Hand-over note: reversing camera for number plates

The customer sells accessories for cars, pickups and small trailers in North America. Many older vehicles have no reversing camera, and owners won't cut the bodywork. They want a number-plate frame with a built-in camera whose aim the owner can tilt: near level for reversing, steeply down for hitching. Volume is 30,000 a year.

**Must fit**
- Plate 304.8 x 152.4 mm, under 0.8 mm thick, not to be drilled. Holes on 177.8 x 120.7 mm centres, M6 or quarter-inch bolts.
- Plate recesses in car bodies: at most 180 mm high, and 32 mm out from the mounting surface at any aim.
- The middle 90 mm of the plate's height stays readable.
- Power: 12 V from the reversing lamps, through a 5.5 x 2.1 mm barrel plug. At most 2 W.
- Display: composite video on RCA, up to 5 m of cable run away. It also needs a wire that tells it reverse is selected.
- Every connector passes a half-inch (12.7 mm) hole.

**Must do**
- Aim from 10 degrees up to 40 degrees down, measured from square to the plate. Set with a small hand tool, with the frame on the car.
- Hold that aim against 0.3 N m, from a hand or a car-wash brush.
- View of at least 150 degrees, corner to corner.
- Usable picture 2 m behind the car in full darkness, with no white light to the rear.
- Survive a 100 N pull on the cable.
- Camera sealed to IP67. Road salt, washing, -30 to 85 C.
- At most 550 g without cables, since many plates hang on plastic nuts.

**Price**
Build cost below 20 dollars, cables included. The customer expects it to feel solid in the hand.

**Design reasoning**

**What the brief fixes**

Three loads matter: 0.3 N m on the aim, 100 N on the lead, and heat inside a small sealed body at 85 C outside. Height, depth and the readable band decide where the camera goes.

**1. Where a camera fits round a plate**

The camera, its lamps and its electronics go in a twelve-sided bar, 22 mm across flats and 90 mm long, that turns about its own length.
- Above the plate, it makes a plain 161 mm frame 161 + 22 = 183 mm high. The limit is 180.
- On the face of a 7 mm frame, the lens rim swings 14.2 mm from an axis 18.9 mm out: 33.1 mm. The limit is 32.
- Sunk in a trough in a widened top rail, the axis lies 13.5 mm out and the rim reaches 27.7 mm.

I take the third. The rail is 24.5 mm wide and hides the plate's top 20 mm, but 105 mm stays clear between the bolt tabs. Bar and end brackets span 156 mm, which leaves the upper bolt heads free.

**2. Metal, and which metal**

Moulded plastic is lighter and cheaper, but the image sensor gives off about 0.3 W. Straight through a 1.6 mm plastic wall over 9 x 9 mm, that costs 0.3 x 0.0016 / (0.25 x 81e-6) = 24 K. A steel screw tip would also creep into plastic. Milled aluminium carries heat well, but milling five shells from solid doesn't suit a 20 dollar build cost. Zinc pressure die casting suits 30,000 a year and gives thin walls, cored holes and threads in one metal, so frame, brackets, housing and cover are zinc.

Zinc is heavy. A solid frame would weigh about 10,500 mm² x 7 mm x 6.7 g/cm³ = 490 g before bar and brackets. The frame is therefore hollow behind, with a 2 mm face and 2 mm walls.

**3. Holding the aim**

Each end of the bar has a 9.9 mm journal in a 10 mm bracket socket.
- Friction alone is simplest. A greased 10 x 1.2 O-ring at each collar, squeezed to 0.95 mm, drags with an estimated 70 N mm at most for the pair. The need is 300.
- So an M2.5 countersunk screw in each bracket's lower flank presses its tip on the journal. At 0.2 N m on the key it pushes with about 0.2 / (0.2 x 0.0025) = 400 N. Tip and far side of the socket both grip: 2 screws x 2 x 0.12 x 400 N x 4.95 mm = 0.95 N m.

The O-rings stay. They take up end play and keep a slackened bar where it is put. A lug on each collar meets ribs in the bracket at 15 degrees up and 45 down.

**4. Getting the lead out of a turning bar**

Out of the bar's back, the lead would have 1.3 mm between bar and plate, and it is 2.8 mm thick. It leaves along the axis instead, through the right journal, so tilting only twists it. It drops through a 13 mm hole under the bracket, which also passes its 11 mm socket, turns in the frame's hollow and leaves by a grommet in the top lip, past the plate's edge, at 45 degrees toward the frame's near end. Every bend up to there has a radius of 11.2 mm, four times the lead's diameter. The plate needs no hole.

**5. A pull that mustn't reach the connections**

The grommet's collar bears behind the frame's lip. At the bar, a glass-filled polyamide seal is moulded on the lead and held by a clip behind the housing's end wall. The clip bears on 2.5 mm² of groove flank: 100 / 2.5 = 40 MPa.

**6. Five ways in for water**

Only the bar is sealed; frame and brackets drain.
- Lens: 12 x 1.5 O-ring in a 14.4 mm seat, squeezed 20 %.
- Lead: 4 x 1 O-ring between a 4 mm neck and a 5.5 mm reamed seat, 25 %.
- Cover: 1.5 mm silicone gasket in a 1.15 mm groove, 23 %. It runs inside all six screws, so their holes need no seal.
- Two rows of lamp windows: clear potting.

The O-rings are catalogue sizes, which serves the price.

**7. Seeing wide, and in the dark**

A bought 170 degree M12 lens sits in a bezel 12.2 mm from the axis. The facets stand 11 mm out and the brackets 11.7, so neither enters the view along the bar. Eight 5.2 mm windows take seven infrared LEDs and a light sensor that switches them on at dusk. Seven LEDs in parallel at 20 mA would take 1.7 W and, with the camera's estimated 0.7 W, break the 2 W limit. Two series strings, of four and three, take about 15 mA each: 0.4 W.

**8. Cooling the sensor**

An 8 x 8 x 3 mm thermal pad is squeezed to 2.3 mm between board and cover. It costs 0.3 x 0.0023 / (3 x 64e-6) = 3.6 K. The board's 1 mm of bare FR4 would add 0.3 x 0.001 / (0.3 x 64e-6) = 16 K, so it needs copper vias behind the sensor, which aren't in the model yet.

**How each piece is made**
- Frame: zinc die casting, painted; drafted walls, all holes cored, sprue in the window.
- Brackets: zinc die castings, cored from below and from the bar's side; sockets reamed, threads tapped, then painted with both masked.
- Bar housing: zinc die casting, parted on a facet's edge; journals, lens seat, lead seat and threads machined, then painted with the journals and seal faces masked.
- Rear cover: zinc die casting with cored groove and screw holes, gated on one end's outside to keep the rim clean.
- Gasket: compression-moulded silicone.
- Cable seal (PA6-GF30) and grommet (TPU): moulded on the lead.
- Boards: FR4, assembled in panels.
- Bought: lens, lens holder, LEDs, light sensor, O-rings, clip, thermal pad, screws, potting resin, camera lead, and a 6 m video extension with a trigger wire.

**Order of assembly**
1. Screw the lens holder to the camera board. Screw in the lens, focus it, lock it with epoxy and add its O-ring.
2. Solder the lamps to their boards, lay these in the housing and pour the potting.
3. Put the friction rings on the journals.
4. Slip the greased O-ring on the cable seal's neck. Pass the lead's inner end through the right bracket and into the journal, push on the clip from inside, and fit the plug housing.
5. Screw in the camera unit, connect the three plugs, and add thermal pad, gasket and cover. Test the bar.
6. Slide on the brackets, drop the lead's sockets through the frame, and screw the brackets on from behind.
7. Press in the grommet, set the tilt and tighten the lock screws. Pack with the extension.

**Check against the brief**

| Target | Verdict |
|---|---|
| Plate and hole pattern | Met: 0.6 mm play a side in length, 1 mm in height; 7.2 mm holes |
| M6 or quarter-inch bolts | Met: every head bears on the frame's flat face, where a socket spanner reaches it. In 10.4 mm pockets, M6 hexagon heads would leave no room for the spanner, and quarter-inch ones wouldn't enter. The frame puts 6.2 mm under each head, so the bolts have to be that much longer than for the plate alone |
| 180 mm high, 32 mm out | Met by the frame, and by the lead toward the frame's near end: 162.2 mm with the grommet, and 27.7 mm out at the worst tilt. Above the grommet, a 180 mm recess centred on the plate leaves 8.3 mm, or 7.3 when the frame sits 1 mm high in its play. Square out of the lip, an 11.2 mm bend of the lead would take 12.6 mm. At 45 degrees, the lead rises 1.0 mm until it is clear of the grommet, and the rest of the bend takes 11.2 x (1 - cos 45°) + 1.4 = 4.7 mm: 5.7 mm in all. It can't turn back toward the middle there, so it must still be checked on which side cars let a lead in |
| Middle 90 mm readable | Met: 105 mm |
| Power, 2 W | Estimated 1.1 W; to be tested |
| RCA, barrel plug, reverse wire | Met: RCA socket, 5.5 x 2.1 mm power socket, trigger wire in the extension |
| 5 m run | Met: 6 m extension |
| 12.7 mm hole | Met: 11.5 mm at most |
| 10 degrees up, 40 down, hand tool | Met: 15 and 45, 1.5 mm key |
| 0.3 N m | 0.95 N m worked out for freshly set screws. Zinc creeps at 85 C and lets their force drop, so the hold is to be tested after a long soak at that heat |
| 150 degree view | Met near level only if the image sensor is large enough for the lens's 170 degrees; its size isn't in the model yet and has to be checked. Missed when aimed steeply down, where plate and bumper fill the lower corners. No lens sees past them: does the customer accept the full 150 degrees near level only? |
| Picture at 2 m in darkness | To be tested. No white light: the LEDs shine at 850 nm |
| 100 N pull | To be tested, also at 85 C, where polyamide and TPU are softer |
| IP67 | To be tested |
| Road salt, washing | Not shown: stainless screws bear on bare zinc, which salt water can eat, and IP67 doesn't cover jets. Salt spray and jet tests must show whether the zinc needs plating |
| -30 to 85 C | Missed by the parts chosen. Common TPU is good for only 80 C, so the grommet and the lead's polyurethane jacket are ordered in a grade rated from -40 to 90 C. But common LEDs and board sockets, rated 85 C, run hotter than the air outside. The JST SH sockets are rated only down to -25 C. LEDs, light sensor, image sensor and sockets need types rated from -30 C up to the heat they reach with 85 C outside, which has to be measured; they may cost more, and other sockets may need more room |
| 550 g | Estimated 490 g; to be weighed |
| 20 dollars | Not costed, and quotes are needed; die casting, catalogue seals and a standard lens serve it |
| Solid in the hand | For the customer to judge on a sample |

Drawbacks that stay open:
- The rail covers the plate's top 20 mm, where a state name or sticker may sit. Local rules must be checked.
- The lock screws bear on bare zinc and will mark it, so the hold must be tested over repeated settings.
- The gasket groove's outer wall is only about 0.7 mm thick at the cover's ends; its filling must be worked out before the tool is cut, and needs watching at the first castings.

To the customer: four things and the costing hold up the release. We need your word on the view, which falls short of 150 degrees when aimed steeply down. May the plate's top 20 mm be covered where you sell? It must be checked on which side cars let a lead in, and the model that follows doesn't yet have the camera board's copper vias, or lamps, sensors and sockets that stand the heat and frost. Until all of these are settled, we can't cut any tools or order any parts.

design.py (build123d, millimetres) builds the pieces and their assembly, and ends with product, the parts list, where each made piece names the folder of its shop programs. Its other words: bodies: what moves as one, the first standing still; joins: how the copies of a body hold; joints: a tree, each at 0 in the pose drawn; after: joints that move first; holds_by: the pair that keeps a setting, or hand, or load; flexible: thin and springy; stops: copies that meet at the end of a range; cables: drawn only; order: each copy with the way it comes from, and how far; show: about six seconds of the product at work; stands: false if it is held, hung or bolted down; mounted: what a wall, door or bench holds; comes_out: pulls right out; in_place: wound, tied or threaded where it sits; yearly: how many are made in a year; spec: the ratings, loads, sizes and flows of such a product. Part 1 of 2:

FILE: design.py
"""Licence plate frame with a tilting backup camera bar, its lead and its video extension."""

from math import ceil, copysign, cos, hypot, radians, sin, sqrt, tan

from build123d import *


DRAFT, CORE_DRAFT, EDGE_BREAK = 1.5, 2, 0.3
WALL, CAST_FILLET = 1.8, 0.5
ON_BASE = (Align.CENTER, Align.CENTER, Align.MIN)
HANGING = (Align.CENTER, Align.CENTER, Align.MAX)

# Frame, for the North American plate (SAE J686). The heads of its M6 or 1/4 inch bolts bear on its flat face
PLATE_W, PLATE_PLAY = 152.4, 1
BOLT_PITCH = (177.8, 120.7)
BOLT_HOLE = 7.2
FRAME_L, FRAME_W, FRAME_H, FRAME_R, FRAME_EDGE = 310, 161, 7, 11, 0.5
RAIL, TOP_RAIL = 10, 24.5
TAB_R, TAB_BLEND, WINDOW_R = 7.6, 6, 1.2
FRAME_WALL, PLATE_SEAT = 2, 0.8  # the outer lip stands round the plate
NIB_X, NIB_W = 120, 2  # nibs that centre the plate
DRAIN_W, BAR_ROOM = 14, 0.5  # trough and drain slot under the bar
PAD_D, PAD_Z = 9, 3.6  # pads under the bracket screws
LEAD_HOLE_AT, LEAD_HOLE = (23.5, 0), 13  # under each bracket: a drain, and on the right it passes the finished lead with its sockets
BAR_Y = (FRAME_W - TOP_RAIL) / 2

# Bar: its origin lies on the tilt axis, and the lens looks along z
BAR_L, BAR_AF, FACETS = 90, 22, 12
BAR_R = BAR_AF / 2 / cos(radians(180 / FACETS))
SEAM_Z = -BAR_AF / 2 * tan(radians(180 / FACETS))
NOTCH_L, NOTCH_Z = 17, BAR_R * sin(radians(45))
BEZEL_D, BEZEL_Z, BEZEL_DRAFT, LENS_BORE = 15.4, 12.2, 3, 12.4
WINDOW_D, WINDOW_PITCH = 5.2, 7.9
WINDOW_X = [k * WINDOW_PITCH for k in range(2, 6)]
WINDOW_DRAFT, CEILING_Z = 5, 7  # the windows widen inward, to lead the lamps in and take potting round them
LENS_BLOCK_L, LENS_BLOCK_Z = 25.2, 2.4  # dams the potting
SEAT_D, SEAT_Z, ORING_CORD, SEAT_LEAD_IN = 14.4, 6.8, 1.5, 20  # seat of a 12 x 1.5 O-ring, which also centres the lens holder
SEAT_MOUTH_D = 15.2
COLLAR_D, JOURNAL_D, JOURNAL_END = 12.2, 9.9, 55
JOURNAL_CORE_D, JOURNAL_CORE_L, JOURNAL_STOCK = 3.9, 9, 0.35
LUG_W, LUG_R = 3, 8.5  # stop lug
SEAL_SEAT_D, SEAL_SEAT_DEPTH, SEAL_MOUTH_D, SEAL_LEAD_IN, LEAD_BORE = 5.5, 8.5, 6.5, 60, 4.2  # reamed H7 for a 4 x 1 O-ring
SEAT_DRILL_D, SEAT_DRILL_DEPTH = 5.3, SEAL_SEAT_DEPTH + 0.5  # ahead of the reamer
BOSS_D, REST_W, REST_GRIP = 4.8, 1.5, 1
LED_REST_X, LED_REST_L, BOARD_REST_X = (2.5 * WINDOW_PITCH, 4.5 * WINDOW_PITCH), 5, 22  # clear of the boards' live pads
CORNER_SCREW_X, MIDDLE_SCREW_X, COVER_SCREW_Y = 41, 11.5, 7.5
MIDDLE_SCREWS = [(side * MIDDLE_SCREW_X, side * COVER_SCREW_Y) for side in (-1, 1)]
COVER_SCREWS = [(i * CORNER_SCREW_X, j * COVER_SCREW_Y) for i in (-1, 1) for j in (-1, 1)] + MIDDLE_SCREWS
BOARD_SCREWS = [(10, -5), (-10, 4.4)]  # unequal, so that the sensor can't go in upside down
TILT_UP, TILT_DOWN = 15, 45
AIM_UP = 6

# Rear cover and seals
COVER_L, COVER_WALL, HEAD_POCKET_D, COVER_FLANGE = 89.7, 1.6, 4.6, 2.6
GASKET_LINE, GASKET_CORNER, GASKET_BYPASS = (86.8, 17.8), 1.9, 2.6  # its centre line, and that line's radius at corners and round the screws
GASKET_W, GASKET_T, GASKET_R, GROOVE_W, GROOVE_DEPTH = 1.1, 1.5, 0.5, 1.5, 1.15  # squeezed 23 %, the groove 83 % full
HOUSING_LAND, COVER_LAND = 0.8, 1.4  # how far each rim reaches inside that line
THERMAL_PAD, THERMAL_GAP = (8, 8, 3), 2.3  # behind the image sensor
SEAL_D, SEAL_L, SEAL_HEAD, SEAL_NECK_D, SEAL_NECK_END = 5.3, 7, (7.5, 1), 4, 12.6
SEAL_FLATS = 6  # across the head, so that it passes between the right bracket's bosses
SEAL_TIP, SEAL_DRAFT, SEAL_RING = 15, 0.5, (SEAL_NECK_D, 1)  # the O-ring on the neck is squeezed 25 %
CLIP_BORE, CLIP_T, CLIP_W, CLIP_GAP, CLIP_PLAY = 3.2, 0.4, 1, 120, 0.6  # crescent ring for a 4 mm shaft: its gap in degrees, and its play behind the end wall
SEAL_CATCH = SEAL_NECK_END + CLIP_PLAY + CLIP_T
CORES_D, JACKET_IN_SEAL = 1.8, 5  # the jacket ends inside the seal, so that no water follows it in

# Brackets: the origin lies on the frame's face, under the axis, in the face toward the bar
BRACKET_X, BRACKET_L, BRACKET_R, FLANK_LEAN, AXIS_H = 45.4, 32.7, 11.7, 3, 6.5
POCKET_DEPTH, BULKHEAD, SOCKET_D, STOP_W, STOP_R = 4.1, 5.2, 10, 2.4, 6.5
LOCK_X, LOCK_SINK_D, LOCK_SINK_DROP, DRILL_POINT = 6.7, 6, 1.1, 118  # the drilled recess clears the head, so that the tip clamps the journal
LOCK_WALL_Y = 3 - BRACKET_R  # the flank is thicker behind that recess
BRACKET_SCREWS = [(14, y) for y in (-6.3, 6.3)]  # the lead passes between their bosses
SPIGOT_D, SPIGOT_H, SPIGOT_PLAY = 5.5, 1, 0.2
RING_BORE, RING_CORD, RING_GAP = 10, 1.2, 0.95  # a 10 x 1.2 O-ring at each collar takes up the end play and keeps a slackened bar at its aim
SHOULDER_X = BRACKET_X + POCKET_DEPTH - RING_GAP
FRAME_SCREWS = [(side * (BRACKET_X + x), BAR_Y + y) for side in (-1, 1) for x, y in BRACKET_SCREWS]

# Optics and boards
LENS_D, LENS_PITCH, LENS_L, LENS_THREAD_L = 12, 0.5, 12, 4.3  # S-mount, M12 x 0.5
GLASS_D, GLASS_RISE, GLASS_SINK = 8.6, 1, 0.6
GLASS_T, GLASS_STACK_D = 2, 6  # the elements behind the front glass as one body
HOLDER_D, HOLDER_H, HOLDER_BASE, SENSOR_ROOM = 14.2, 7.5, (14.4, 14.4, 3.6), (12.6, 12.6, 2.6)
FOCUS_ROOM = (12.3, 0.6)  # takes the barrel's plain part when the lens is focused inward
EAR_X, EAR_D, EAR_H, EAR_PILOT = 9, 3.6, 4.5, 1.35  # standard 18 mm lens holder centres
BOARD_T, CAMERA_BOARD, BOARD_R, BOARD_PLAY, HOLDER_HOLE = 1, (67, 14.2), 1, 0.4, 1.9
BOARD_NOTCH_R = GASKET_BYPASS + COVER_LAND + BOARD_PLAY
LED_BOARD_X, LED_BOARD_W, LED_BOARD_NECK, LED_BOARD_CUT = (13.6, 36.8, 42), 12, 7.2, 2
LED_D, LED_TIP_R = 5, 2.4
LED_H, SENSOR_H, LED_PITCH, LED_LEAD, LED_HOLE = 7, 5.6, 2.54, 0.5, 0.9
LED_Z = BAR_AF / 2 - LED_H
WIRE_D, WIRE_HOLE, WIRE_PITCH = 0.8, 0.6, 3.6
RIGHT_LED_PADS = [(21.5 + k * WIRE_PITCH, -4.6) for k in range(3)]  # 12 V, string return, ground
LEFT_LED_PADS = [(-21.5 - k * WIRE_PITCH, 4.6) for k in range(2)]  # 12 V, string return
# JST SH sockets on the camera board's back, which face its ends: the mouth's x and y, and the ways. No two are alike
LEAD_SOCKET, RIGHT_SOCKET, LEFT_SOCKET = (32.5, 3.5, 3), (25.5, -3, 4), (-32.5, 2, 2)
SOCKET_PITCH, SOCKET_H, WIRE_LOOP_X = 1, 2.9, 38

# Screws: diameter, length, head diameter, head height
LOCK_SCREW = (2.5, 6, 5.6, 1.55)  # ISO 10642, 1.5 mm key
BRACKET_SCREW = (2.5, 8, 5, 2.1)  # ISO 7045
BAR_SCREW = (2, 6, 4, 1.6)  # ISO 7045
HOLDER_SCREW = (1.7, 5, 3.2, 1.4)  # thread-forming
LOCK_PITCH, LOCK_KEY, LOCK_TURNS, SCREW_PLAY = 0.45, 1.5, 10, 0.4
LOCK_Y = -JOURNAL_D / 2 - LOCK_SCREW[1]
BRACKET_TAP, BAR_TAP = (2.05, 8.2, 6.5), (1.6, 7, 5.8)  # drill, its depth, thread depth

# Cables and their ends
CABLE_D, TAIL_D, TIE_D = 2.8, 1.2, 1.5
RCA_PIN_D, RCA_BARREL_D = 3.2, 8.3  # RCA, IEC 60603-11
DC_BORE, DC_PIN_D, DC_DEPTH = 5.7, 2, 9.5  # takes the 5.5 x 2.1 barrel plug
PLUG_GRIP = (31, 11.5, 12, 2.6)  # length, diameter, length of the ribbed tail, pitch of its ribs
VIDEO_GRIP = (28.5, 11, 10, 1.9)
POWER_GRIP = (34, 9.6, 9, 3)
SHELL_D, SHELL_L, PIN_L, BARREL_L, CONTACT_ROOT = 9.3, 6, 14, 7, 9
TAIL_R, ROOT_R, NECK_L, RIB_GAP, RIB_SPINE = 2.8, 3.4, 8, 0.8, 1.4
FINGER_DENT, DENT_FROM_END, POWER_RINGS = (7, 4, 0.6), 6, (18.4, 19.6, 20.8, 22)
JUNCTION = (22, 8, 6)
HANK_L, HANK_TWIST, HANK_LAYERS = 116, 80, (2, 3, 4, 4, 4, 3, 2)

# The lead's way out: an S down through the frame's face, an eighth of a turn in its channel, and a slanting way through a grommet in its lip
LEAD_BEND, LEAD_SLANT = 4 * CABLE_D, 45  # radius of every bend, and the lead's angle to the lip, toward the frame's near end
GROMMET_Y, GROMMET_W, GROMMET_NECK, GROMMET_LIP, GROMMET_GRIP = 75.5, 14, 8.4, 1.2, 0.15  # it reaches over the plate's edge
GROMMET_MID = 4  # from its inner end to where the lead crosses its middle
GROMMET_H = FRAME_H - FRAME_WALL - PLATE_SEAT
LEAD_TOP = Vector(JOURNAL_END + SEAL_HEAD[1], BAR_Y, FRAME_H + AXIS_H)
LEAD_Y, LEAD_Z = GROMMET_Y - LEAD_BEND * (1 - cos(radians(LEAD_SLANT))), PLATE_SEAT + GROMMET_H / 2
LEAD_DROP = hypot(LEAD_TOP.Y - LEAD_Y, LEAD_TOP.Z - LEAD_Z)
LEAD_X = LEAD_TOP.X + sqrt(LEAD_DROP * (4 * LEAD_BEND - LEAD_DROP))
LEAD_END_X = LEAD_X + LEAD_BEND * sin(radians(LEAD_SLANT))
GROMMET_X = LEAD_END_X + GROMMET_MID / tan(radians(LEAD_SLANT))
LEAD_IN_GROMMET = Pos(GROMMET_MID, 0, 0) * Rot(0, 0, LEAD_SLANT - 90)

FRAME_AT = Pos(0, 0, PLUG_GRIP[1])
BRACKET_AT = {side: FRAME_AT * Pos(side * BRACKET_X, BAR_Y, FRAME_H) for side in (-1, 1)}
BAR_AT = FRAME_AT * Pos(0, BAR_Y, FRAME_H + AXIS_H) * Rot(-AIM_UP, 0, 0)
LOCK_AT = {side: BRACKET_AT[side] * Pos(side * LOCK_X, LOCK_Y, AXIS_H) * Rot(90, 0, 0) for side in (-1, 1)}
SEAL_AT = BAR_AT * Pos(JOURNAL_END, 0, 0) * Rot(0, 0, 180)
SEAL_RING_AT = SEAL_AT * Plane.YZ.offset(SEAL_L + SEAL_RING[1] / 2).location
SEAL_CLIP_AT = SEAL_AT * Plane.YZ.offset(SEAL_CATCH - CLIP_T).location
GROMMET_AT = FRAME_AT * Pos(GROMMET_X, GROMMET_Y, LEAD_Z) * Rot(0, 0, 90)
VIDEO_AT = Pos(-115, 27, VIDEO_GRIP[1] / 2) * Rot(0, 0, 145)
POWER_AT = Pos(-113.5, 3.5, POWER_GRIP[1] / 2) * Rot(0, 0, 182)
PLUGS_AT = [Pos(80.5, -34, PLUG_GRIP[1] / 2) * Rot(0, 0, -20), Pos(3, 59, PLUG_GRIP[1] / 2) * Rot(0, 0, 6)]
JUNCTION_AT = Pos(-31.5, 54, JUNCTION[2] / 2) * Rot(0, 0, 22)
HANK_AT = Pos(62, -20, 16) * Rot(0, 0, -2)


def slope(length, angle=DRAFT):
    return length * tan(radians(angle))


def drafted(plane, sketch, depth):
    """The sketch on that plane, drawn out by depth and narrowing with the draft."""
    with BuildPart() as part:
        extrude(plane * sketch, depth, dir=plane.z_dir)
        sides = [f for f in part.faces() if abs(f.normal_at().dot(plane.z_dir)) < 0.01]
        draft(sides, plane, DRAFT if depth > 0 else -DRAFT)
    return part.part


def frame_window():
    top = FRAME_W / 2 - TOP_RAIL
    with BuildSketch() as window:
        Rectangle(FRAME_L - 2 * RAIL, FRAME_W - 2 * RAIL)
        with Locations((0, top + TOP_RAIL / 2)):
            Rectangle(BOLT_PITCH[0], TOP_RAIL, mode=Mode.SUBTRACT)
        with GridLocations(BOLT_PITCH[0], FRAME_W, 2, 2):
            SlotCenterToCenter(FRAME_W - BOLT_PITCH[1], 2 * TAB_R, rotation=90, mode=Mode.SUBTRACT)
        rail_corners = [v for v in window.vertices() if abs(abs(v.Y) - (FRAME_W / 2 - RAIL)) < 0.01]
        fillet([v for v in rail_corners if abs(v.X) < FRAME_L / 2 - 2 * RAIL], TAB_BLEND)
        fillet([v for v in window.vertices() if abs(v.X) > FRAME_L / 2 - 2 * RAIL or abs(v.Y - top) < 0.01], WINDOW_R)
    return window.sketch


def plate_recess():
    with BuildSketch() as recess:
        RectangleRounded(FRAME_L - 2 * FRAME_WALL, FRAME_W - 2 * FRAME_WALL, FRAME_R - FRAME_WALL)
        with GridLocations(2 * NIB_X, FRAME_W, 2, 2):
            Rectangle(NIB_W, FRAME_W - PLATE_W - 2 * PLATE_PLAY, mode=Mode.SUBTRACT)
    return recess.sketch


def frame_hollow():
    """The channel in the frame's back, which stops at the bolt bosses and the bar's trough."""
    with BuildSketch() as bosses:
        with GridLocations(*BOLT_PITCH, 2, 2):
            Rectangle(2 * TAB_R, 2 * TAB_R - FRAME_WALL)
    with BuildSketch() as hollow:
        add(plate_recess())
        add([offset(frame_window(), FRAME_WALL, mode=Mode.PRIVATE), bosses.sketch], mode=Mode.SUBTRACT)
        with Locations((0, BAR_Y)):
            Rectangle(2 * (BRACKET_X + FRAME_WALL), TOP_RAIL, mode=Mode.SUBTRACT)
    return hollow.sketch


def frame_back():
    """All that is hollow behind the frame: channel, plate recess, and the grommet's notch."""
    with BuildPart() as back:
        add(drafted(Plane.XY, frame_hollow(), FRAME_H - FRAME_WALL))
        fillet(back.faces().sort_by(Axis.Z)[-1].edges(), CAST_FILLET)
        with Locations([(x, y, PAD_Z) for x, y in FRAME_SCREWS]):
            Cone(PAD_D / 2, PAD_D / 2 + slope(FRAME_H, 3), FRAME_H, align=ON_BASE, mode=Mode.SUBTRACT)
        add(drafted(Plane.XY, plate_recess(), PLATE_SEAT))
        with BuildSketch(), Locations((GROMMET_X, FRAME_W / 2)):
            Rectangle(GROMMET_NECK - 2 * GROMMET_GRIP + 2 * slope(LEAD_Z, 3), 4 * FRAME_WALL)
        extrude(amount=FRAME_H - FRAME_WALL, taper=3)
    return back.part


def make_frame():
    face = Plane.XY.offset(FRAME_H)
    with BuildPart() as trough:
        with BuildSketch(face), Locations((0, BAR_Y)):
            Rectangle(2 * BRACKET_X, TOP_RAIL)
        extrude(amount=-FRAME_H, taper=DRAFT)
        with Locations((0, BAR_Y, FRAME_H + AXIS_H)):
            Cylinder(BAR_R + BAR_ROOM, FRAME_L, rotation=(0, 90, 0), mode=Mode.INTERSECT)
        with BuildSketch(face), Locations((0, BAR_Y)):
            Rectangle(2 * BRACKET_X, DRAIN_W)
        extrude(amount=-FRAME_H, taper=DRAFT)
    with BuildPart() as frame:
        with BuildSketch():
            RectangleRounded(FRAME_L, FRAME_W, FRAME_R)
        extrude(amount=FRAME_H, taper=DRAFT)
        add(drafted(face, frame_window(), -FRAME_H), mode=Mode.SUBTRACT)
        fillet(frame.faces().sort_by(Axis.Z)[-1].edges(), FRAME_EDGE)
        add([trough.part, frame_back()], mode=Mode.SUBTRACT)
        with GridLocations(*BOLT_PITCH, 2, 2):
            Cylinder(BOLT_HOLE / 2, FRAME_H, align=ON_BASE, mode=Mode.SUBTRACT)
        with Locations([(x, y, FRAME_H) for x, y in FRAME_SCREWS]):
            CounterBoreHole((BRACKET_SCREW[0] + SCREW_PLAY) / 2, (SPIGOT_D + SPIGOT_PLAY) / 2, SPIGOT_H + SPIGOT_PLAY)
        with Locations([(side * (BRACKET_X + LEAD_HOLE_AT[0]), BAR_Y + LEAD_HOLE_AT[1]) for side in (-1, 1)]):
            Cylinder(LEAD_HOLE / 2, FRAME_H, align=ON_BASE, mode=Mode.SUBTRACT)
        fillet(frame.edges(Select.NEW), CAST_FILLET)
    return frame.part


def bullet(inset=0.0):
    """The bracket's half bullet, or the shape that lies so far inside it. Its arches shrink along an ellipse."""
    r, length, sink, arches = BRACKET_R - inset, BRACKET_L - inset, 1, []
    y, z = r * cos(radians(FLANK_LEAN)), sink + AXIS_H + r * sin(radians(FLANK_LEAN))
    foot = y + slope(z, FLANK_LEAN)
    for angle in range(0, 89, 8):
        k = cos(radians(angle))
        with BuildSketch(Plane.YZ.offset(length * sin(radians(angle)))) as arch:
            with BuildLine(Plane.XY.shift_origin((0, -sink, 0))):
                Polyline((y * k, z * k), (foot * k, 0), (-foot * k, 0), (-y * k, z * k))
                ThreePointArc((-y * k, z * k), (0, (sink + AXIS_H + r) * k), (y * k, z * k))
            make_face()
        arches.append(arch.sketch.face())
    return Solid.make_loft([arch.outer_wire() for arch in arches])


def bracket_pocket():
    """The room for collar and lug in the bracket's face, between two stop ribs."""
    r = BRACKET_R - WALL
    with BuildSketch() as pocket:
        Circle(r)
        Rectangle(2 * r, AXIS_H + 2, align=(Align.CENTER, Align.MAX))
        with Locations((LOCK_WALL_Y, 0)):
            Rectangle(r, 2 * r, align=(Align.MAX, Align.CENTER), mode=Mode.SUBTRACT)
        for angle, hand in ((-TILT_UP, 1), (TILT_DOWN, -1)):
            with Locations(Rot(0, 0, angle) * Pos(hand * (LUG_W + STOP_W) / 2, STOP_R)):
                Rectangle(STOP_W, r, align=(Align.CENTER, Align.MIN), mode=Mode.SUBTRACT)
        fillet([v for v in pocket.vertices() if v.Y > 1 and Vector(v).length > LUG_R], 1.4 * CAST_FILLET)
    with BuildPart() as room:
        add(drafted(Plane.YZ.shift_origin((0, 0, AXIS_H)), pocket.sketch, POCKET_DEPTH))
        fillet(room.faces().sort_by(Axis.X)[-1].edges(), CAST_FILLET)
    return room.part


def bracket_hollow():
    """The room behind the bulkhead, round the two screw bosses."""
    with BuildPart() as hollow:
        with BuildSketch(Plane.XY.offset(-SPIGOT_H)):
            with Locations((POCKET_DEPTH + BULKHEAD - slope(AXIS_H), 0)):
                Rectangle(BRACKET_L, 3 * BRACKET_R, align=(Align.MIN, Align.CENTER))
            with Locations((BRACKET_SCREWS[0][0], LOCK_WALL_Y)):
                Rectangle(BRACKET_L, BRACKET_R, align=Align.MAX, mode=Mode.SUBTRACT)
        extrude(amount=2 * BRACKET_R, taper=DRAFT)
        add(bullet(WALL), mode=Mode.INTERSECT)
        for (x, y), toward_wall in zip(BRACKET_SCREWS, (-90, 90)):
            with BuildSketch(Plane.XY.offset(2 * BRACKET_R)), Locations(Pos(x, y) * Rot(0, 0, toward_wall) * Pos(BRACKET_R / 2, 0)):
                SlotCenterToCenter(BRACKET_R, SPIGOT_D + SPIGOT_PLAY + 2 * slope(2 * BRACKET_R))
            extrude(amount=-2 * BRACKET_R - SPIGOT_H, taper=DRAFT, mode=Mode.SUBTRACT)
    return hollow.part


def bracket_body():
    with BuildPart() as bracket:
        add(bullet())
        split(bisect_by=Plane.XY)
        add([bracket_hollow(), bracket_pocket()], mode=Mode.SUBTRACT)
        with Locations(BRACKET_SCREWS):
            Cylinder(SPIGOT_D / 2, SPIGOT_H, align=HANGING)
    return bracket.part

def make_right_bracket():
    with BuildPart() as bracket:
        add(bracket_body())
        with Locations(Plane.YZ.shift_origin((0, 0, AXIS_H))):
            Cylinder(SOCKET_D / 2, POCKET_DEPTH + BULKHEAD + 1, align=ON_BASE, mode=Mode.SUBTRACT)
        with Locations(Pos(LOCK_X, LOCK_Y + LOCK_SINK_DROP, AXIS_H) * Rot(90, 0, 0)):
            CounterSinkHole(LOCK_SCREW[0] / 2, LOCK_SINK_D / 2, BRACKET_R, DRILL_POINT)
        with Locations([Pos(x, y, -SPIGOT_H) for x, y in BRACKET_SCREWS]):
            Cylinder(BRACKET_SCREW[0] / 2, BRACKET_TAP[2], align=ON_BASE, mode=Mode.SUBTRACT)
            Cylinder(BRACKET_TAP[0] / 2, BRACKET_TAP[1], align=ON_BASE, mode=Mode.SUBTRACT)
            with Locations((0, 0, BRACKET_TAP[1])):
                Cone(BRACKET_TAP[0] / 2, 0, slope(BRACKET_TAP[0] / 2, 90 - DRILL_POINT / 2), align=ON_BASE, mode=Mode.SUBTRACT)
    return bracket.part


def make_left_bracket():
    return mirror(make_right_bracket(), Plane.YZ)

def prism(across_flats, length):
    with BuildPart() as bar:
        with BuildSketch(Plane.YZ):
            RegularPolygon(across_flats / 2, FACETS, major_radius=False, rotation=180 / FACETS)
        extrude(amount=length / 2, both=True)
    return bar.part


def rim_plan(inset):
    """The outline so far inside the gasket's centre line, which passes inside all the cover screws."""
    with BuildSketch() as plan:
        Rectangle(*(size - 2 * GASKET_CORNER for size in GASKET_LINE))
        with Locations(COVER_SCREWS):
            Circle(GASKET_BYPASS + GASKET_CORNER, mode=Mode.SUBTRACT)
        offset(amount=GASKET_CORNER - inset)
    return plan.sketch


def rim_band(width):
    return rim_plan(-width / 2) - rim_plan(width / 2)


def housing_room():
    """The housing's inside: a well for the lamps each side of the lens block, bosses and rests for the boards, and the lead-in of the O-ring's seat."""
    seam, depth = Plane.XY.offset(SEAM_Z), CEILING_Z - SEAM_Z
    with BuildPart() as room:
        add(prism(BAR_AF - 2 * WALL, BAR_L))
        split(bisect_by=Plane.XY.offset(CEILING_Z), keep=Keep.BOTTOM)
        with Locations([(side * x, 0, CEILING_Z) for side in (-1, 1) for x in WINDOW_X]):
            Cone(WINDOW_D / 2 + slope(BAR_AF / 2 - CEILING_Z, WINDOW_DRAFT), WINDOW_D / 2, BAR_AF / 2 - CEILING_Z, align=ON_BASE)
        add(drafted(seam, rim_plan(HOUSING_LAND), BAR_AF / 2 - SEAM_Z), mode=Mode.INTERSECT)
        with BuildSketch(Plane.XY.offset(LENS_BLOCK_Z)):
            Rectangle(LENS_BLOCK_L, BAR_AF)
        extrude(amount=depth, taper=-DRAFT, mode=Mode.SUBTRACT)
        with BuildSketch(Plane.XY.offset(LENS_BLOCK_Z)), Locations([(x, y + y / abs(y) * BOSS_D / 2) for x, y in BOARD_SCREWS]):
            SlotCenterToCenter(BOSS_D, BOSS_D + 2 * slope(LENS_BLOCK_Z - SEAM_Z), rotation=90)
        extrude(amount=SEAM_Z - LENS_BLOCK_Z, taper=DRAFT, mode=Mode.SUBTRACT)
        with BuildSketch(Plane.XY.offset(CEILING_Z)), GridLocations(2 * BOARD_REST_X, CAMERA_BOARD[1] + 2 * REST_GRIP, 2, 2):
            SlotOverall(4 * REST_GRIP, REST_W + 2 * slope(depth), rotation=90)
        extrude(amount=-depth, taper=DRAFT, mode=Mode.SUBTRACT)
        with BuildSketch(Plane.XY.offset(CEILING_Z)), Locations([(side * x, 0) for side in (-1, 1) for x in LED_REST_X]):
            Rectangle(REST_W, LED_REST_L)
        extrude(amount=LED_Z - CEILING_Z, taper=CORE_DRAFT, mode=Mode.SUBTRACT)
        with BuildSketch(Plane.XY.offset(LENS_BLOCK_Z)):
            Circle(SEAT_MOUTH_D / 2)
        extrude(amount=(SEAT_Z - LENS_BLOCK_Z) / 2, taper=SEAT_LEAD_IN)
    return room.part


def housing_body():
    """The housing as cast, without the lens bore and the journals."""
    rise = BAR_AF / 2 - NOTCH_Z
    with BuildPart() as body:
        with BuildSketch(Plane.XY.offset(SEAM_Z)):
            Rectangle(2 * BAR_L, BAR_AF)
        extrude(amount=BAR_AF, taper=DRAFT)
        add(prism(BAR_AF, BAR_L), mode=Mode.INTERSECT)
        with BuildSketch(Plane.XZ), Locations((0, NOTCH_Z)):
            Polygon((-NOTCH_L / 2, 0), (NOTCH_L / 2, 0), (NOTCH_L / 2 + rise, rise), (-NOTCH_L / 2 - rise, rise), align=None)
        extrude(amount=BAR_AF, both=True, mode=Mode.SUBTRACT)
        with BuildSketch(Plane.XY.offset(NOTCH_Z)):
            Circle(BEZEL_D / 2)
        extrude(amount=BEZEL_Z - NOTCH_Z, taper=BEZEL_DRAFT)
        fillet(body.edges().sort_by(Axis.Z)[-1], EDGE_BREAK)
        add(housing_room(), mode=Mode.SUBTRACT)
        with BuildSketch(mode=Mode.PRIVATE) as collar:
            Circle(COLLAR_D / 2)
            Rectangle(LUG_W, LUG_R, align=(Align.CENTER, Align.MIN))
        add([drafted(along_bar(side, BAR_L / 2), collar.sketch, SHOULDER_X - BAR_L / 2 - JOURNAL_STOCK) for side in (-1, 1)])
    return body.part


def along_bar(side, x):
    return Plane((side * x, 0, 0), (0, side, 0), (side, 0, 0))


def make_bar_housing():
    collar_end = SHOULDER_X - JOURNAL_STOCK
    with BuildPart() as housing:
        add(housing_body())
        for side in (-1, 1):
            with Locations(along_bar(side, collar_end)):
                Cylinder(COLLAR_D / 2 - slope(collar_end - BAR_L / 2), JOURNAL_STOCK, align=ON_BASE)
                Cylinder(JOURNAL_D / 2, JOURNAL_END - collar_end, align=ON_BASE)
        chamfer([housing.edges().sort_by(Axis.X)[end] for end in (0, -1)], EDGE_BREAK)
        with Locations(along_bar(-1, JOURNAL_END)):
            Cone(JOURNAL_CORE_D / 2 - slope(JOURNAL_CORE_L, CORE_DRAFT), JOURNAL_CORE_D / 2, JOURNAL_CORE_L, align=HANGING, mode=Mode.SUBTRACT)
        with Locations(along_bar(1, JOURNAL_END)):
            CounterSinkHole(SEAL_SEAT_D / 2, SEAL_MOUTH_D / 2, SEAL_SEAT_DEPTH, SEAL_LEAD_IN)
            Hole(SEAT_DRILL_D / 2, SEAT_DRILL_DEPTH)
        with Locations(along_bar(1, JOURNAL_END - SEAT_DRILL_DEPTH)):
            CounterSinkHole(LEAD_BORE / 2, SEAT_DRILL_D / 2, SEAL_NECK_END - SEAT_DRILL_DEPTH, DRILL_POINT)
        with Locations(Pos(0, 0, LENS_BLOCK_Z) * Rot(180, 0, 0)):
            CounterBoreHole(LENS_BORE / 2, SEAT_D / 2, SEAT_Z - LENS_BLOCK_Z, BEZEL_Z - LENS_BLOCK_Z)
        with Locations([(x, y, SEAM_Z) for x, y in COVER_SCREWS + BOARD_SCREWS]):
            Cylinder(BAR_SCREW[0] / 2, BAR_TAP[2], align=ON_BASE, mode=Mode.SUBTRACT)
            Cylinder(BAR_TAP[0] / 2, BAR_TAP[1], align=ON_BASE, mode=Mode.SUBTRACT)
    return housing.part


def cover_room():
    """The cover's inside, with the gasket's groove and a pedestal for the thermal pad. It goes on either way round."""
    seam, depth = Plane.XY.offset(SEAM_Z), BAR_AF / 2 + SEAM_Z
    pedestal_z = SEAM_Z - BOARD_T - THERMAL_GAP
    with BuildPart() as room:
        add(drafted(seam, rim_plan(COVER_LAND), COVER_WALL - depth))
        add(prism(BAR_AF - 2 * COVER_WALL, BAR_L), mode=Mode.INTERSECT)
        with BuildSketch(Plane.XY.offset(-BAR_AF / 2)):
            RectangleRounded(THERMAL_PAD[0] + 1, THERMAL_PAD[1] + 1, 1)
        extrude(amount=pedestal_z + BAR_AF / 2, taper=3, mode=Mode.SUBTRACT)
        extrude(seam * rim_band(GROOVE_W), GROOVE_DEPTH, dir=(0, 0, -1))
    return room.part


def make_rear_cover():
    depth = BAR_AF / 2 + SEAM_Z
    with BuildPart() as cover:
        with BuildSketch(Plane.XY.offset(SEAM_Z)):
            Rectangle(COVER_L, 2 * BAR_AF)
        extrude(amount=-BAR_AF, taper=DRAFT)
        add(prism(BAR_AF, BAR_L), mode=Mode.INTERSECT)
        add(cover_room(), mode=Mode.SUBTRACT)
        with BuildSketch(Plane.XY.offset(-BAR_AF / 2)), Locations([(x, y + y / abs(y) * HEAD_POCKET_D / 2) for x, y in COVER_SCREWS]):
            SlotCenterToCenter(HEAD_POCKET_D, HEAD_POCKET_D + 2 * slope(depth - COVER_FLANGE), rotation=90)
        extrude(amount=depth - COVER_FLANGE, taper=DRAFT, mode=Mode.SUBTRACT)
        with Locations([(x, y, SEAM_Z) for x, y in COVER_SCREWS]):
            Hole((BAR_SCREW[0] + SCREW_PLAY) / 2)
    return cover.part


def make_cover_gasket():
    with BuildPart() as gasket:
        extrude(rim_band(GASKET_W), GASKET_T, dir=(0, 0, 1))
        fillet(gasket.faces().sort_by(Axis.Z)[0].edges() + gasket.faces().sort_by(Axis.Z)[-1].edges(), GASKET_R)
    return gasket.part


def make_cable_seal():
    """Moulded on the lead's polyurethane jacket, along x from the journal's end: head, body, a seamless neck for the O-ring, and a groove for the clip behind the housing's end wall."""
    (head_d, head_t), r, neck = SEAL_HEAD, SEAL_D / 2, SEAL_NECK_D / 2
    with BuildPart() as seal:
        with BuildSketch():
            Polygon((-head_t, CABLE_D / 2), (JACKET_IN_SEAL, CABLE_D / 2), (JACKET_IN_SEAL, CORES_D / 2), (SEAL_TIP, CORES_D / 2), (SEAL_TIP, neck - slope(SEAL_TIP - SEAL_L, SEAL_DRAFT)),
                    (SEAL_L, neck), (SEAL_L, r), (0, r), (0, head_d / 2), (-head_t, head_d / 2), align=None)
            with Locations((SEAL_NECK_END, CLIP_BORE / 2)):
                Rectangle(SEAL_CATCH - SEAL_NECK_END, neck, align=Align.MIN, mode=Mode.SUBTRACT)
        revolve(axis=Axis.X)
        with Locations([(0, 0, side * (SEAL_FLATS + head_d) / 2) for side in (-1, 1)]):
            Box(4 * head_t, head_d, head_d, mode=Mode.SUBTRACT)
        chamfer(seal.faces().sort_by(Axis.X)[-1].outer_wire().edges(), EDGE_BREAK)
    return seal.part


def make_seal_clip():
    """It narrows toward its gap, at +y. An E-clip would strike the cover and the LED board."""
    taper = CLIP_W / 8
    with BuildPart() as clip:
        with BuildSketch():
            with Locations((0, -taper)):
                Circle(CLIP_BORE / 2 + CLIP_W - taper)
            Circle(CLIP_BORE / 2, mode=Mode.SUBTRACT)
            Polygon((0, 0), *((side * slope(CLIP_BORE, CLIP_GAP / 2), CLIP_BORE) for side in (1, -1)), align=None, mode=Mode.SUBTRACT)
        extrude(amount=CLIP_T)
    return clip.part


def make_grommet():
    """Moulded on the lead, which crosses it at a slant. Its collar bears behind the frame's lip and takes a pull on the lead; the plate shuts it in."""
    collar, lip_end = FRAME_W / 2 - FRAME_WALL - slope(FRAME_H) - GROMMET_Y, FRAME_W / 2 - GROMMET_Y
    with BuildPart() as grommet:
        for x, length, width in ((0, collar, GROMMET_W), (collar, lip_end - collar, GROMMET_NECK), (lip_end, GROMMET_LIP, GROMMET_W)):
            with BuildSketch(Plane.YZ.offset(x)):
                RectangleRounded(width, GROMMET_H, 0.4 * GROMMET_H)
            extrude(amount=length)
        with Locations(LEAD_IN_GROMMET):
            Cylinder(CABLE_D / 2, 4 * GROMMET_W, rotation=(0, 90, 0), mode=Mode.SUBTRACT)
    return grommet.part


def make_lamp_potting():
    """Poured with the housing face down on a pad that cups the domes. It fills the windows to the lamps' shoulders, and the well to the board's back."""
    with BuildPart() as potting:
        add(housing_room())
        with Locations((LENS_BLOCK_L / 2, 0, LED_Z - BOARD_T)):
            Box(BAR_L, BAR_AF, BOARD_T + LED_H - LED_TIP_R, align=(Align.MIN, Align.CENTER, Align.MIN), mode=Mode.INTERSECT)
        with BuildSketch(Plane.XY.offset(LED_Z)):
            Polygon(*led_board_outline(1), align=None)
        extrude(amount=-BOARD_T, mode=Mode.SUBTRACT)
        with Locations([(x, 0, LED_Z) for x in WINDOW_X]):
            Cylinder(LED_D / 2, LED_H, align=ON_BASE, mode=Mode.SUBTRACT)
    return potting.part


def make_lens_holder():
    with BuildPart() as holder:
        Box(*HOLDER_BASE, align=ON_BASE)
        fillet(holder.edges().filter_by(Axis.Z), 1)
        Cylinder(HOLDER_D / 2, HOLDER_H, align=ON_BASE)
        with BuildSketch():
            SlotCenterToCenter(2 * EAR_X, EAR_D)
        extrude(amount=EAR_H)
        Box(*SENSOR_ROOM, align=ON_BASE, mode=Mode.SUBTRACT)
        with Locations((0, 0, HOLDER_H)):
            CounterBoreHole(LENS_D / 2, FOCUS_ROOM[0] / 2, FOCUS_ROOM[1])
        with GridLocations(2 * EAR_X, 0, 2, 1):
            Hole(EAR_PILOT / 2)
    return holder.part


def make_camera_board():
    with BuildPart() as board:
        with BuildSketch():
            RectangleRounded(*CAMERA_BOARD, BOARD_R)
            with Locations(MIDDLE_SCREWS):
                Circle(BOARD_NOTCH_R, mode=Mode.SUBTRACT)
        extrude(amount=BOARD_T)
        with Locations(BOARD_SCREWS):
            Hole((BAR_SCREW[0] + SCREW_PLAY) / 2)
        with GridLocations(2 * EAR_X, 0, 2, 1):
            Hole(HOLDER_HOLE / 2)
    return board.part


def led_board_outline(side):
    (start, step, end), edge, neck, cut = LED_BOARD_X, LED_BOARD_W / 2, LED_BOARD_NECK / 2, LED_BOARD_CUT
    corners = [(start, -edge), (step - cut, -edge), (step, -neck), (end, -neck), (end, neck), (step, neck), (step - cut, edge), (start + cut, edge), (start, edge - cut)]
    return [(side * x, side * y) for x, y in corners]


def led_board(side, pads):
    with BuildPart() as board:
        with BuildSketch():
            Polygon(*led_board_outline(side), align=None)
        extrude(amount=BOARD_T)
        with Locations([(side * x, 0) for x in WINDOW_X]), GridLocations(0, LED_PITCH, 1, 2):
            Hole(LED_HOLE / 2)
        with Locations(pads):
            Hole(WIRE_HOLE / 2)
    return board.part


def make_left_led_board():
    return led_board(-1, LEFT_LED_PADS)


def make_right_led_board():
    return led_board(1, RIGHT_LED_PADS)


def lamp(height, tip_r):
    """A flangeless 5 mm epoxy body with its leads clipped behind the board."""
    with BuildPart() as part:
        Cylinder(LED_D / 2, height, align=ON_BASE)
        fillet(part.edges().sort_by(Axis.Z)[-1], tip_r)
        with GridLocations(0, LED_PITCH, 1, 2):
            Box(LED_LEAD, LED_LEAD, BOARD_T + 0.8, align=HANGING)
    return part.part


def make_infrared_led():
    return lamp(LED_H, LED_TIP_R)


def make_light_sensor():
    return lamp(SENSOR_H, 0.5)


def make_lens_glass():
    with BuildPart() as glass:
        with BuildSketch(Plane.XZ):
            with BuildLine():
                rim = (GLASS_D / 2, LENS_L - GLASS_SINK)
                Polyline((0, rim[1] + GLASS_RISE), (0, 1), (GLASS_STACK_D / 2, 1), (GLASS_STACK_D / 2, LENS_L - GLASS_T), (GLASS_D / 2, LENS_L - GLASS_T), rim)
                TangentArc((0, rim[1] + GLASS_RISE), rim, tangent=(1, 0))
            make_face()
        revolve(axis=Axis.Z)
    return glass.part


def make_lens_barrel():
    with BuildPart() as barrel:
        Cylinder(LENS_D / 2, LENS_L, align=ON_BASE)
        chamfer(barrel.edges().filter_by(GeomType.CIRCLE), EDGE_BREAK)
        with Locations((0, 0, LENS_L)):
            CounterBoreHole(GLASS_STACK_D / 2, GLASS_D / 2, GLASS_T)
            CounterSinkHole(GLASS_STACK_D / 2, GLASS_D / 2 + GLASS_SINK, counter_sink_angle=90)
    return barrel.part


def o_ring(bore, cord):
    with BuildPart() as ring:
        Torus((bore + cord) / 2, cord / 2)
    return ring.part


def make_thermal_pad():
    with BuildPart() as pad:
        Box(*THERMAL_PAD, align=ON_BASE)
    return pad.part


def pan_screw(d, length, head_d, head_h):
    with BuildPart() as screw:
        Cylinder(head_d / 2, head_h, align=ON_BASE)
        fillet(screw.edges().sort_by(Axis.Z)[-1], head_h / 2)
        Cylinder(d / 2, length, align=HANGING)
        with Locations((0, 0, head_h)), PolarLocations(0, 2, angular_range=180):
            Box(head_d / 2, d / 4, head_h * 0.6, align=HANGING, mode=Mode.SUBTRACT)
    return screw.part


def make_lock_screw():
    d, length, head_d, head_h = LOCK_SCREW
    with BuildPart() as screw:
        Cylinder(d / 2, length, align=HANGING)
        chamfer(screw.edges().sort_by(Axis.Z)[0], 0.25)
        Cone(d / 2, head_d / 2, head_h, align=HANGING)
        with BuildSketch():
            RegularPolygon(LOCK_KEY / 2, 6, major_radius=False)
        extrude(amount=-1.1, mode=Mode.SUBTRACT)
    return screw.part


def grip(length, d, tail, rib_pitch, bore_d, bore_depth):
    """A connector's moulded grip along x, from the cable's entry: ribbed tail, swelling neck, body."""
    with BuildPart() as part:
        with BuildSketch():
            with BuildLine():
                Polyline((tail + NECK_L, d / 2), (length - 0.5, d / 2), (length, d / 2 - 0.5), (length, bore_d / 2), (length - bore_depth, bore_d / 2), (length - bore_depth, 0), (0, 0), (0, TAIL_R), (tail, ROOT_R))
                TangentArc((tail + NECK_L, d / 2), (tail, ROOT_R), tangent=(-1, 0))
            make_face()
        revolve(axis=Axis.X)
        with Locations([(k * rib_pitch, side * (d + RIB_SPINE) / 2) for k in range(1, ceil(tail / rib_pitch)) for side in (-1, 1)]):
            Box(RIB_GAP, d, d, mode=Mode.SUBTRACT)
    return part.part


def rca_grip(sizes, bore_d):
    (length, d, *_), (dent_l, dent_w, depth) = sizes, FINGER_DENT
    with BuildPart() as part:
        add(grip(*sizes, bore_d, CONTACT_ROOT))
        with BuildSketch(*(Plane((length - DENT_FROM_END, 0, side * (d / 2 - depth)), (1, 0, 0), (0, 0, side)) for side in (-1, 1))):
            RectangleRounded(dent_l, dent_w, 1)
        extrude(amount=2 * depth, mode=Mode.SUBTRACT)
    return part.part


def make_plug_grip():
    return rca_grip(PLUG_GRIP, SHELL_D)


def make_video_socket_grip():
    return rca_grip(VIDEO_GRIP, RCA_BARREL_D)


def make_power_socket():
    """Grip and brass contacts as one body"""
    length, d, *_ = POWER_GRIP
    with BuildPart() as socket:
        add(grip(*POWER_GRIP, DC_BORE, DC_DEPTH))
        with Locations(Plane.YZ.offset(length - DC_DEPTH)):
            Cylinder(DC_PIN_D / 2, DC_DEPTH - 1, align=ON_BASE)
        with Locations([Plane.YZ.offset(x) for x in POWER_RINGS]):
            Torus(d / 2, 0.15, mode=Mode.SUBTRACT)
    return socket.part

def make_plug_contact():
    """Pin, insulator and slit shell as one body"""
    with BuildPart() as contact:
        with Locations(Plane.YZ.offset(PLUG_GRIP[0])):
            Cylinder(SHELL_D / 2, SHELL_L, align=ON_BASE)
            Cylinder(RCA_BARREL_D / 2, SHELL_L, align=ON_BASE, mode=Mode.SUBTRACT)
            with Locations((0, 0, 1.5)), PolarLocations(0, 2, angular_range=180):
                Box(2 * SHELL_D, 0.8, SHELL_L, align=ON_BASE, mode=Mode.SUBTRACT)
            Cylinder(SHELL_D / 2, CONTACT_ROOT, align=HANGING)
            Cylinder(RCA_PIN_D / 2, PIN_L, align=ON_BASE)
        fillet(contact.edges().sort_by(Axis.X)[-1], RCA_PIN_D / 2 - 0.1)
    return contact.part


def make_video_socket_barrel():
    """Barrel, insulator and centre contact as one body"""
    with BuildPart() as barrel:
        with Locations(Plane.YZ.offset(VIDEO_GRIP[0] + BARREL_L)):
            Cylinder(RCA_BARREL_D / 2, BARREL_L + CONTACT_ROOT, align=HANGING)
            CounterBoreHole(RCA_PIN_D / 2, RCA_BARREL_D / 2 - 0.5, 0.6, BARREL_L + CONTACT_ROOT - 1)
    return barrel.part


def make_lead_junction():
    length, width, height = JUNCTION
    with BuildPart() as junction:
        for x, w, h in ((0, width, height), (length / 2, width, height), (length, 5, 5)):
            with BuildSketch(Plane.YZ.offset(x)):
                RectangleRounded(w, h, 2)
        loft(ruled=True)
    return junction.part


def point(place, x=0.0, y=0.0, z=0.0):
    return [round(v, 2) for v in (place * Pos(x, y, z)).position]


def way(place, x, y, z):
    return [round(v, 5) for v in (place * Pos(x, y, z)).position - place.position]


def cable(d, colour, points, first=None, last=None, on_bar=0):
    """A cable through the points; the first on_bar of them tilt with the bar."""
    ends = [points[0], *points, points[-1]]
    ways = [(Vector(b) - Vector(a)).normalized() for a, b in zip(ends, ends[2:])]
    ways[0], ways[-1] = first or ways[0], last or ways[-1]
    return {"d": d, "finish": f"{colour} plastic", "through": [["bar" if k < on_bar else "frame", list(p), list(w)] for k, (p, w) in enumerate(zip(points, ways))]}


def on_floor(d, *places):
    return [(x, y, d / 2) for x, y in places]

def hank():
    """The extension in long loops, layer on layer, drawn in at the waist and twisted."""
    points, step = [], CABLE_D + 0.2
    for layer, loops in enumerate(HANK_LAYERS):
        z = (layer - len(HANK_LAYERS) // 2) * step
        for ring in range(loops)[:: (-1) ** layer]:
            tip, waist = HANK_L / 2 - (loops - 1 - ring) * step * 1.5 - z * z / 9, (ring + 0.5) * step
            left, right, shift = waist * 1.6 + 3, waist * 1.2 + 3, 2 * (-1) ** layer
            for x, y in ((0, -waist), (left - tip, shift - left), (-tip, shift), (left - tip, shift + left), (0, waist), (tip - right - 3, right - shift), (tip, -shift), (tip - right - 3, -right - shift)):
                points.append(point(HANK_AT * Rot(HANK_TWIST * x / HANK_L, 0, 0), x, y, z))
    return points


def lead_run():
    """From the seal to the grommet. Its 32 mm lie free, and take the bar's tilt as twist."""
    low = Vector(LEAD_X, LEAD_Y, LEAD_Z)
    with BuildLine() as run:
        down = TangentArc(LEAD_TOP, (LEAD_TOP + low) / 2, tangent=(1, 0, 0))
        TangentArc(down @ 1, low, tangent=down % 1)
        TangentArc(low, (LEAD_END_X, GROMMET_Y, LEAD_Z), tangent=(1, 0, 0))
    return [point(FRAME_AT, *(run.wire() @ (k / 12))) for k in range(13)]


def plugged(colour, socket, k, points, first):
    """A wire that goes on from these points round the camera board's end, into way k of a socket. The plug's housing is left out"""
    (mouth, middle, ways), side = socket, copysign(1, socket[0])
    y, z = middle - side * (k - (ways - 1) / 2) * SOCKET_PITCH, SEAM_Z - BOARD_T - SOCKET_H / 2
    points = [*points, point(BAR_AT, side * WIRE_LOOP_X, y * 0.6, SEAM_Z), point(BAR_AT, side * (CAMERA_BOARD[0] / 2 + 1), y, z), point(BAR_AT, mouth, y, z)]
    return cable(WIRE_D, colour, points, first, (-side, 0, 0), len(points))


def pigtail(colours, pads, socket):
    return [plugged(colour, socket, k, [point(BAR_AT, x, y, LED_Z - BOARD_T), point(BAR_AT, copysign(CAMERA_BOARD[0] / 2, x), y + copysign((2 - k) * WIRE_D, x), 0.5)], BACK)
            for k, (colour, (x, y)) in enumerate(zip(colours, pads))]


UP, BACK = way(BAR_AT, 0, 0, 1), way(BAR_AT, 0, 0, -1)
cables = [
    # Camera lead, and its two branches
    cable(CABLE_D, "black", [point(SEAL_AT, JACKET_IN_SEAL), point(SEAL_AT), *lead_run(), point(GROMMET_AT * LEAD_IN_GROMMET, 1), point(GROMMET_AT * LEAD_IN_GROMMET, 5), (94.7, 92, 12), (91, 101.5, 8), (81.5, 105, 4.5), (66, 104.5, 2),
                             *on_floor(CABLE_D, (49, 100.5), (38.5, 89.5), (39.5, 79), (49, 71), (63, 58), (81, 35), (97, 22), (116, 17), (133.5, 22), (143, 32), (144, 45.5), (136, 57.5), (108, 72), (80, 78)),
                             (55, 78, 3), (40, 77, 4.5), (25, 74, 3), (8, 69, 1.5), point(JUNCTION_AT, JUNCTION[0])], (1, 0, 0), way(JUNCTION_AT, -1, 0, 0), 3),
    cable(CABLE_D, "black", [point(JUNCTION_AT, 0, 1.5), (-52, 39.5, 1.5), (-64, 28.5, 1.5), (-77, 21.5, 1.5), (-100, 21, 3), point(VIDEO_AT)], way(JUNCTION_AT, -1, 0, 0), way(VIDEO_AT, 1, 0, 0)),
    cable(CABLE_D, "black", [point(JUNCTION_AT, 0, -1.5), (-45.5, 40.5, 3), (-58.5, 27.5, 4.5), (-73, 20, 4.5), (-87, 11.5, 3), (-101, 6, 3.5), point(POWER_AT)], way(JUNCTION_AT, -1, -0.4, 0), way(POWER_AT, 1, 0, 0)),
    # Video extension, its two trigger tails and its twist tie
    cable(CABLE_D, "black", [point(PLUGS_AT[0], 0, 0.6), (66, -33, 3), *on_floor(CABLE_D, (50, -37.5), (31, -43), (13.5, -41.5), (1, -32.5), (-3, -18), (2, -3), (22.5, 5), (48, -3)),
                             *hank(), (50.5, 3, 9), (31.5, 7.5, 4), *on_floor(CABLE_D, (-2, 5), (-17, 7), (-28.5, 14), (-32.5, 26.5), (-29, 40.5), (-20.5, 51)), point(PLUGS_AT[1], 0, -0.6)],
          way(PLUGS_AT[0], -1, 0, 0), way(PLUGS_AT[1], 1, 0, 0)),
    cable(TAIL_D, "red", [point(PLUGS_AT[0], 0, -1.5), (68, -35, 4), *on_floor(TAIL_D, (57, -37), (43.5, -43.5), (25.5, -47), (10, -50), (-3, -47.5), (-14, -39.5), (-20, -25), (-23, -10), (-22, 0.5))], way(PLUGS_AT[0], -1, 0, 0)),
    cable(TAIL_D, "red", [point(PLUGS_AT[1], 0, 1.5), (-9, 58, 4), *on_floor(TAIL_D, (-17.5, 54.5), (-20.5, 48), (-18, 42), (-12, 37.5), (0, 39.5), (14.5, 40), (28.5, 39.5), (39.5, 33.5), (45, 22))], way(PLUGS_AT[1], -1, 0, 0)),
    cable(TIE_D, "black", [*(point(HANK_AT * Rot(angle, 0, 0), angle / 300, 14) for angle in range(20, 381, 45)), (70, -1.5, 20), (85, -2, 17), (87, -6, 16)]),
    # The lead's cores for 12 V, ground and video, and the LED boards' pigtails
    *(plugged(colour, LEAD_SOCKET, k, [point(SEAL_AT, JACKET_IN_SEAL), point(SEAL_AT, SEAL_TIP, (k - 1) * WIRE_D / 2)], (-1, 0, 0)) for k, colour in enumerate(("red", "black", "yellow"))),
    *pigtail(("red", "white", "black"), RIGHT_LED_PADS, RIGHT_SOCKET),
    *pigtail(("red", "white"), LEFT_LED_PADS, LEFT_SOCKET),
]

if __name__ == "__main__":
    led, lock_screw, bracket_screw, bar_screw, holder_screw = make_infrared_led(), make_lock_screw(), pan_screw(*BRACKET_SCREW), pan_screw(*BAR_SCREW), pan_screw(*HOLDER_SCREW)
    plug_grip, plug_contact, potting, friction_ring, from_behind = make_plug_grip(), make_plug_contact(), make_lamp_potting(), o_ring(RING_BORE, RING_CORD), Rot(180, 0, 0)
    assembly = Compound(children=[
        FRAME_AT * make_frame(),  # Frame-1
        GROMMET_AT * make_grommet(),  # Grommet-1
        BRACKET_AT[-1] * make_left_bracket(),  # Left bracket-1
        BRACKET_AT[1] * make_right_bracket(),  # Right bracket-1
        *[BRACKET_AT[side] * Pos(side * x, y, PAD_Z - FRAME_H) * from_behind * bracket_screw for side in (-1, 1) for x, y in BRACKET_SCREWS],  # Bracket screw
        *[LOCK_AT[side] * lock_screw for side in (-1, 1)],  # Lock screw
        BAR_AT * make_bar_housing(),  # Bar housing-1
        *[BAR_AT * along_bar(side, SHOULDER_X + RING_GAP / 2).location * friction_ring for side in (-1, 1)],  # Friction ring
        BAR_AT * make_rear_cover(),  # Rear cover-1
        BAR_AT * Pos(0, 0, SEAM_Z - (GROOVE_DEPTH + GASKET_T) / 2) * make_cover_gasket(),  # Cover gasket-1
        *[BAR_AT * Pos(x, y, SEAM_Z - COVER_FLANGE) * from_behind * bar_screw for x, y in COVER_SCREWS],  # Cover screw
        SEAL_AT * make_cable_seal(),  # Cable seal-1
        SEAL_RING_AT * o_ring(*SEAL_RING),  # Seal O-ring-1
        SEAL_CLIP_AT * make_seal_clip(),  # Seal clip-1
        BAR_AT * Pos(0, 0, SEAM_Z - BOARD_T) * make_camera_board(),  # Camera board-1
        *[BAR_AT * Pos(x, y, SEAM_Z - BOARD_T) * from_behind * bar_screw for x, y in BOARD_SCREWS],  # Board screw
        BAR_AT * Pos(0, 0, SEAM_Z - BOARD_T - (THERMAL_GAP + THERMAL_PAD[2]) / 2) * make_thermal_pad(),  # Thermal pad-1
        BAR_AT * Pos(0, 0, SEAM_Z) * make_lens_holder(),  # Lens holder-1
        *[BAR_AT * Pos(side * EAR_X, 0, SEAM_Z - BOARD_T) * from_behind * holder_screw for side in (-1, 1)],  # Holder screw
        BAR_AT * Pos(0, 0, BEZEL_Z - LENS_L) * make_lens_barrel(),  # Lens barrel-1
        BAR_AT * Pos(0, 0, BEZEL_Z - LENS_L) * make_lens_glass(),  # Lens glass-1
        BAR_AT * Pos(0, 0, SEAT_Z - ORING_CORD / 2) * o_ring(LENS_D, ORING_CORD),  # Lens O-ring-1
        BAR_AT * Pos(0, 0, LED_Z - BOARD_T) * make_left_led_board(),  # Left LED board-1
        BAR_AT * Pos(0, 0, LED_Z - BOARD_T) * make_right_led_board(),  # Right LED board-1
        *[BAR_AT * Pos(x, 0, LED_Z) * led for x in [-x for x in WINDOW_X] + WINDOW_X[:-1]],  # Infrared LED
        BAR_AT * Pos(WINDOW_X[-1], 0, LED_Z) * make_light_sensor(),  # Light sensor-1
        *[BAR_AT * Rot(0, 0, angle) * potting for angle in (180, 0)],  # Lamp potting
        JUNCTION_AT * make_lead_junction(),  # Lead junction-1
        VIDEO_AT * make_video_socket_grip(),  # Video socket grip-1
        VIDEO_AT * make_video_socket_barrel(),  # Video socket barrel-1
        POWER_AT * make_power_socket(),  # Power socket-1
        *[place * plug_grip for place in PLUGS_AT],  # Plug grip
        *[place * plug_contact for place in PLUGS_AT],  # Plug contact
    ])


def copies(name, first, last):
    return [f"{name}-{k}" for k in range(first, last + 1)]
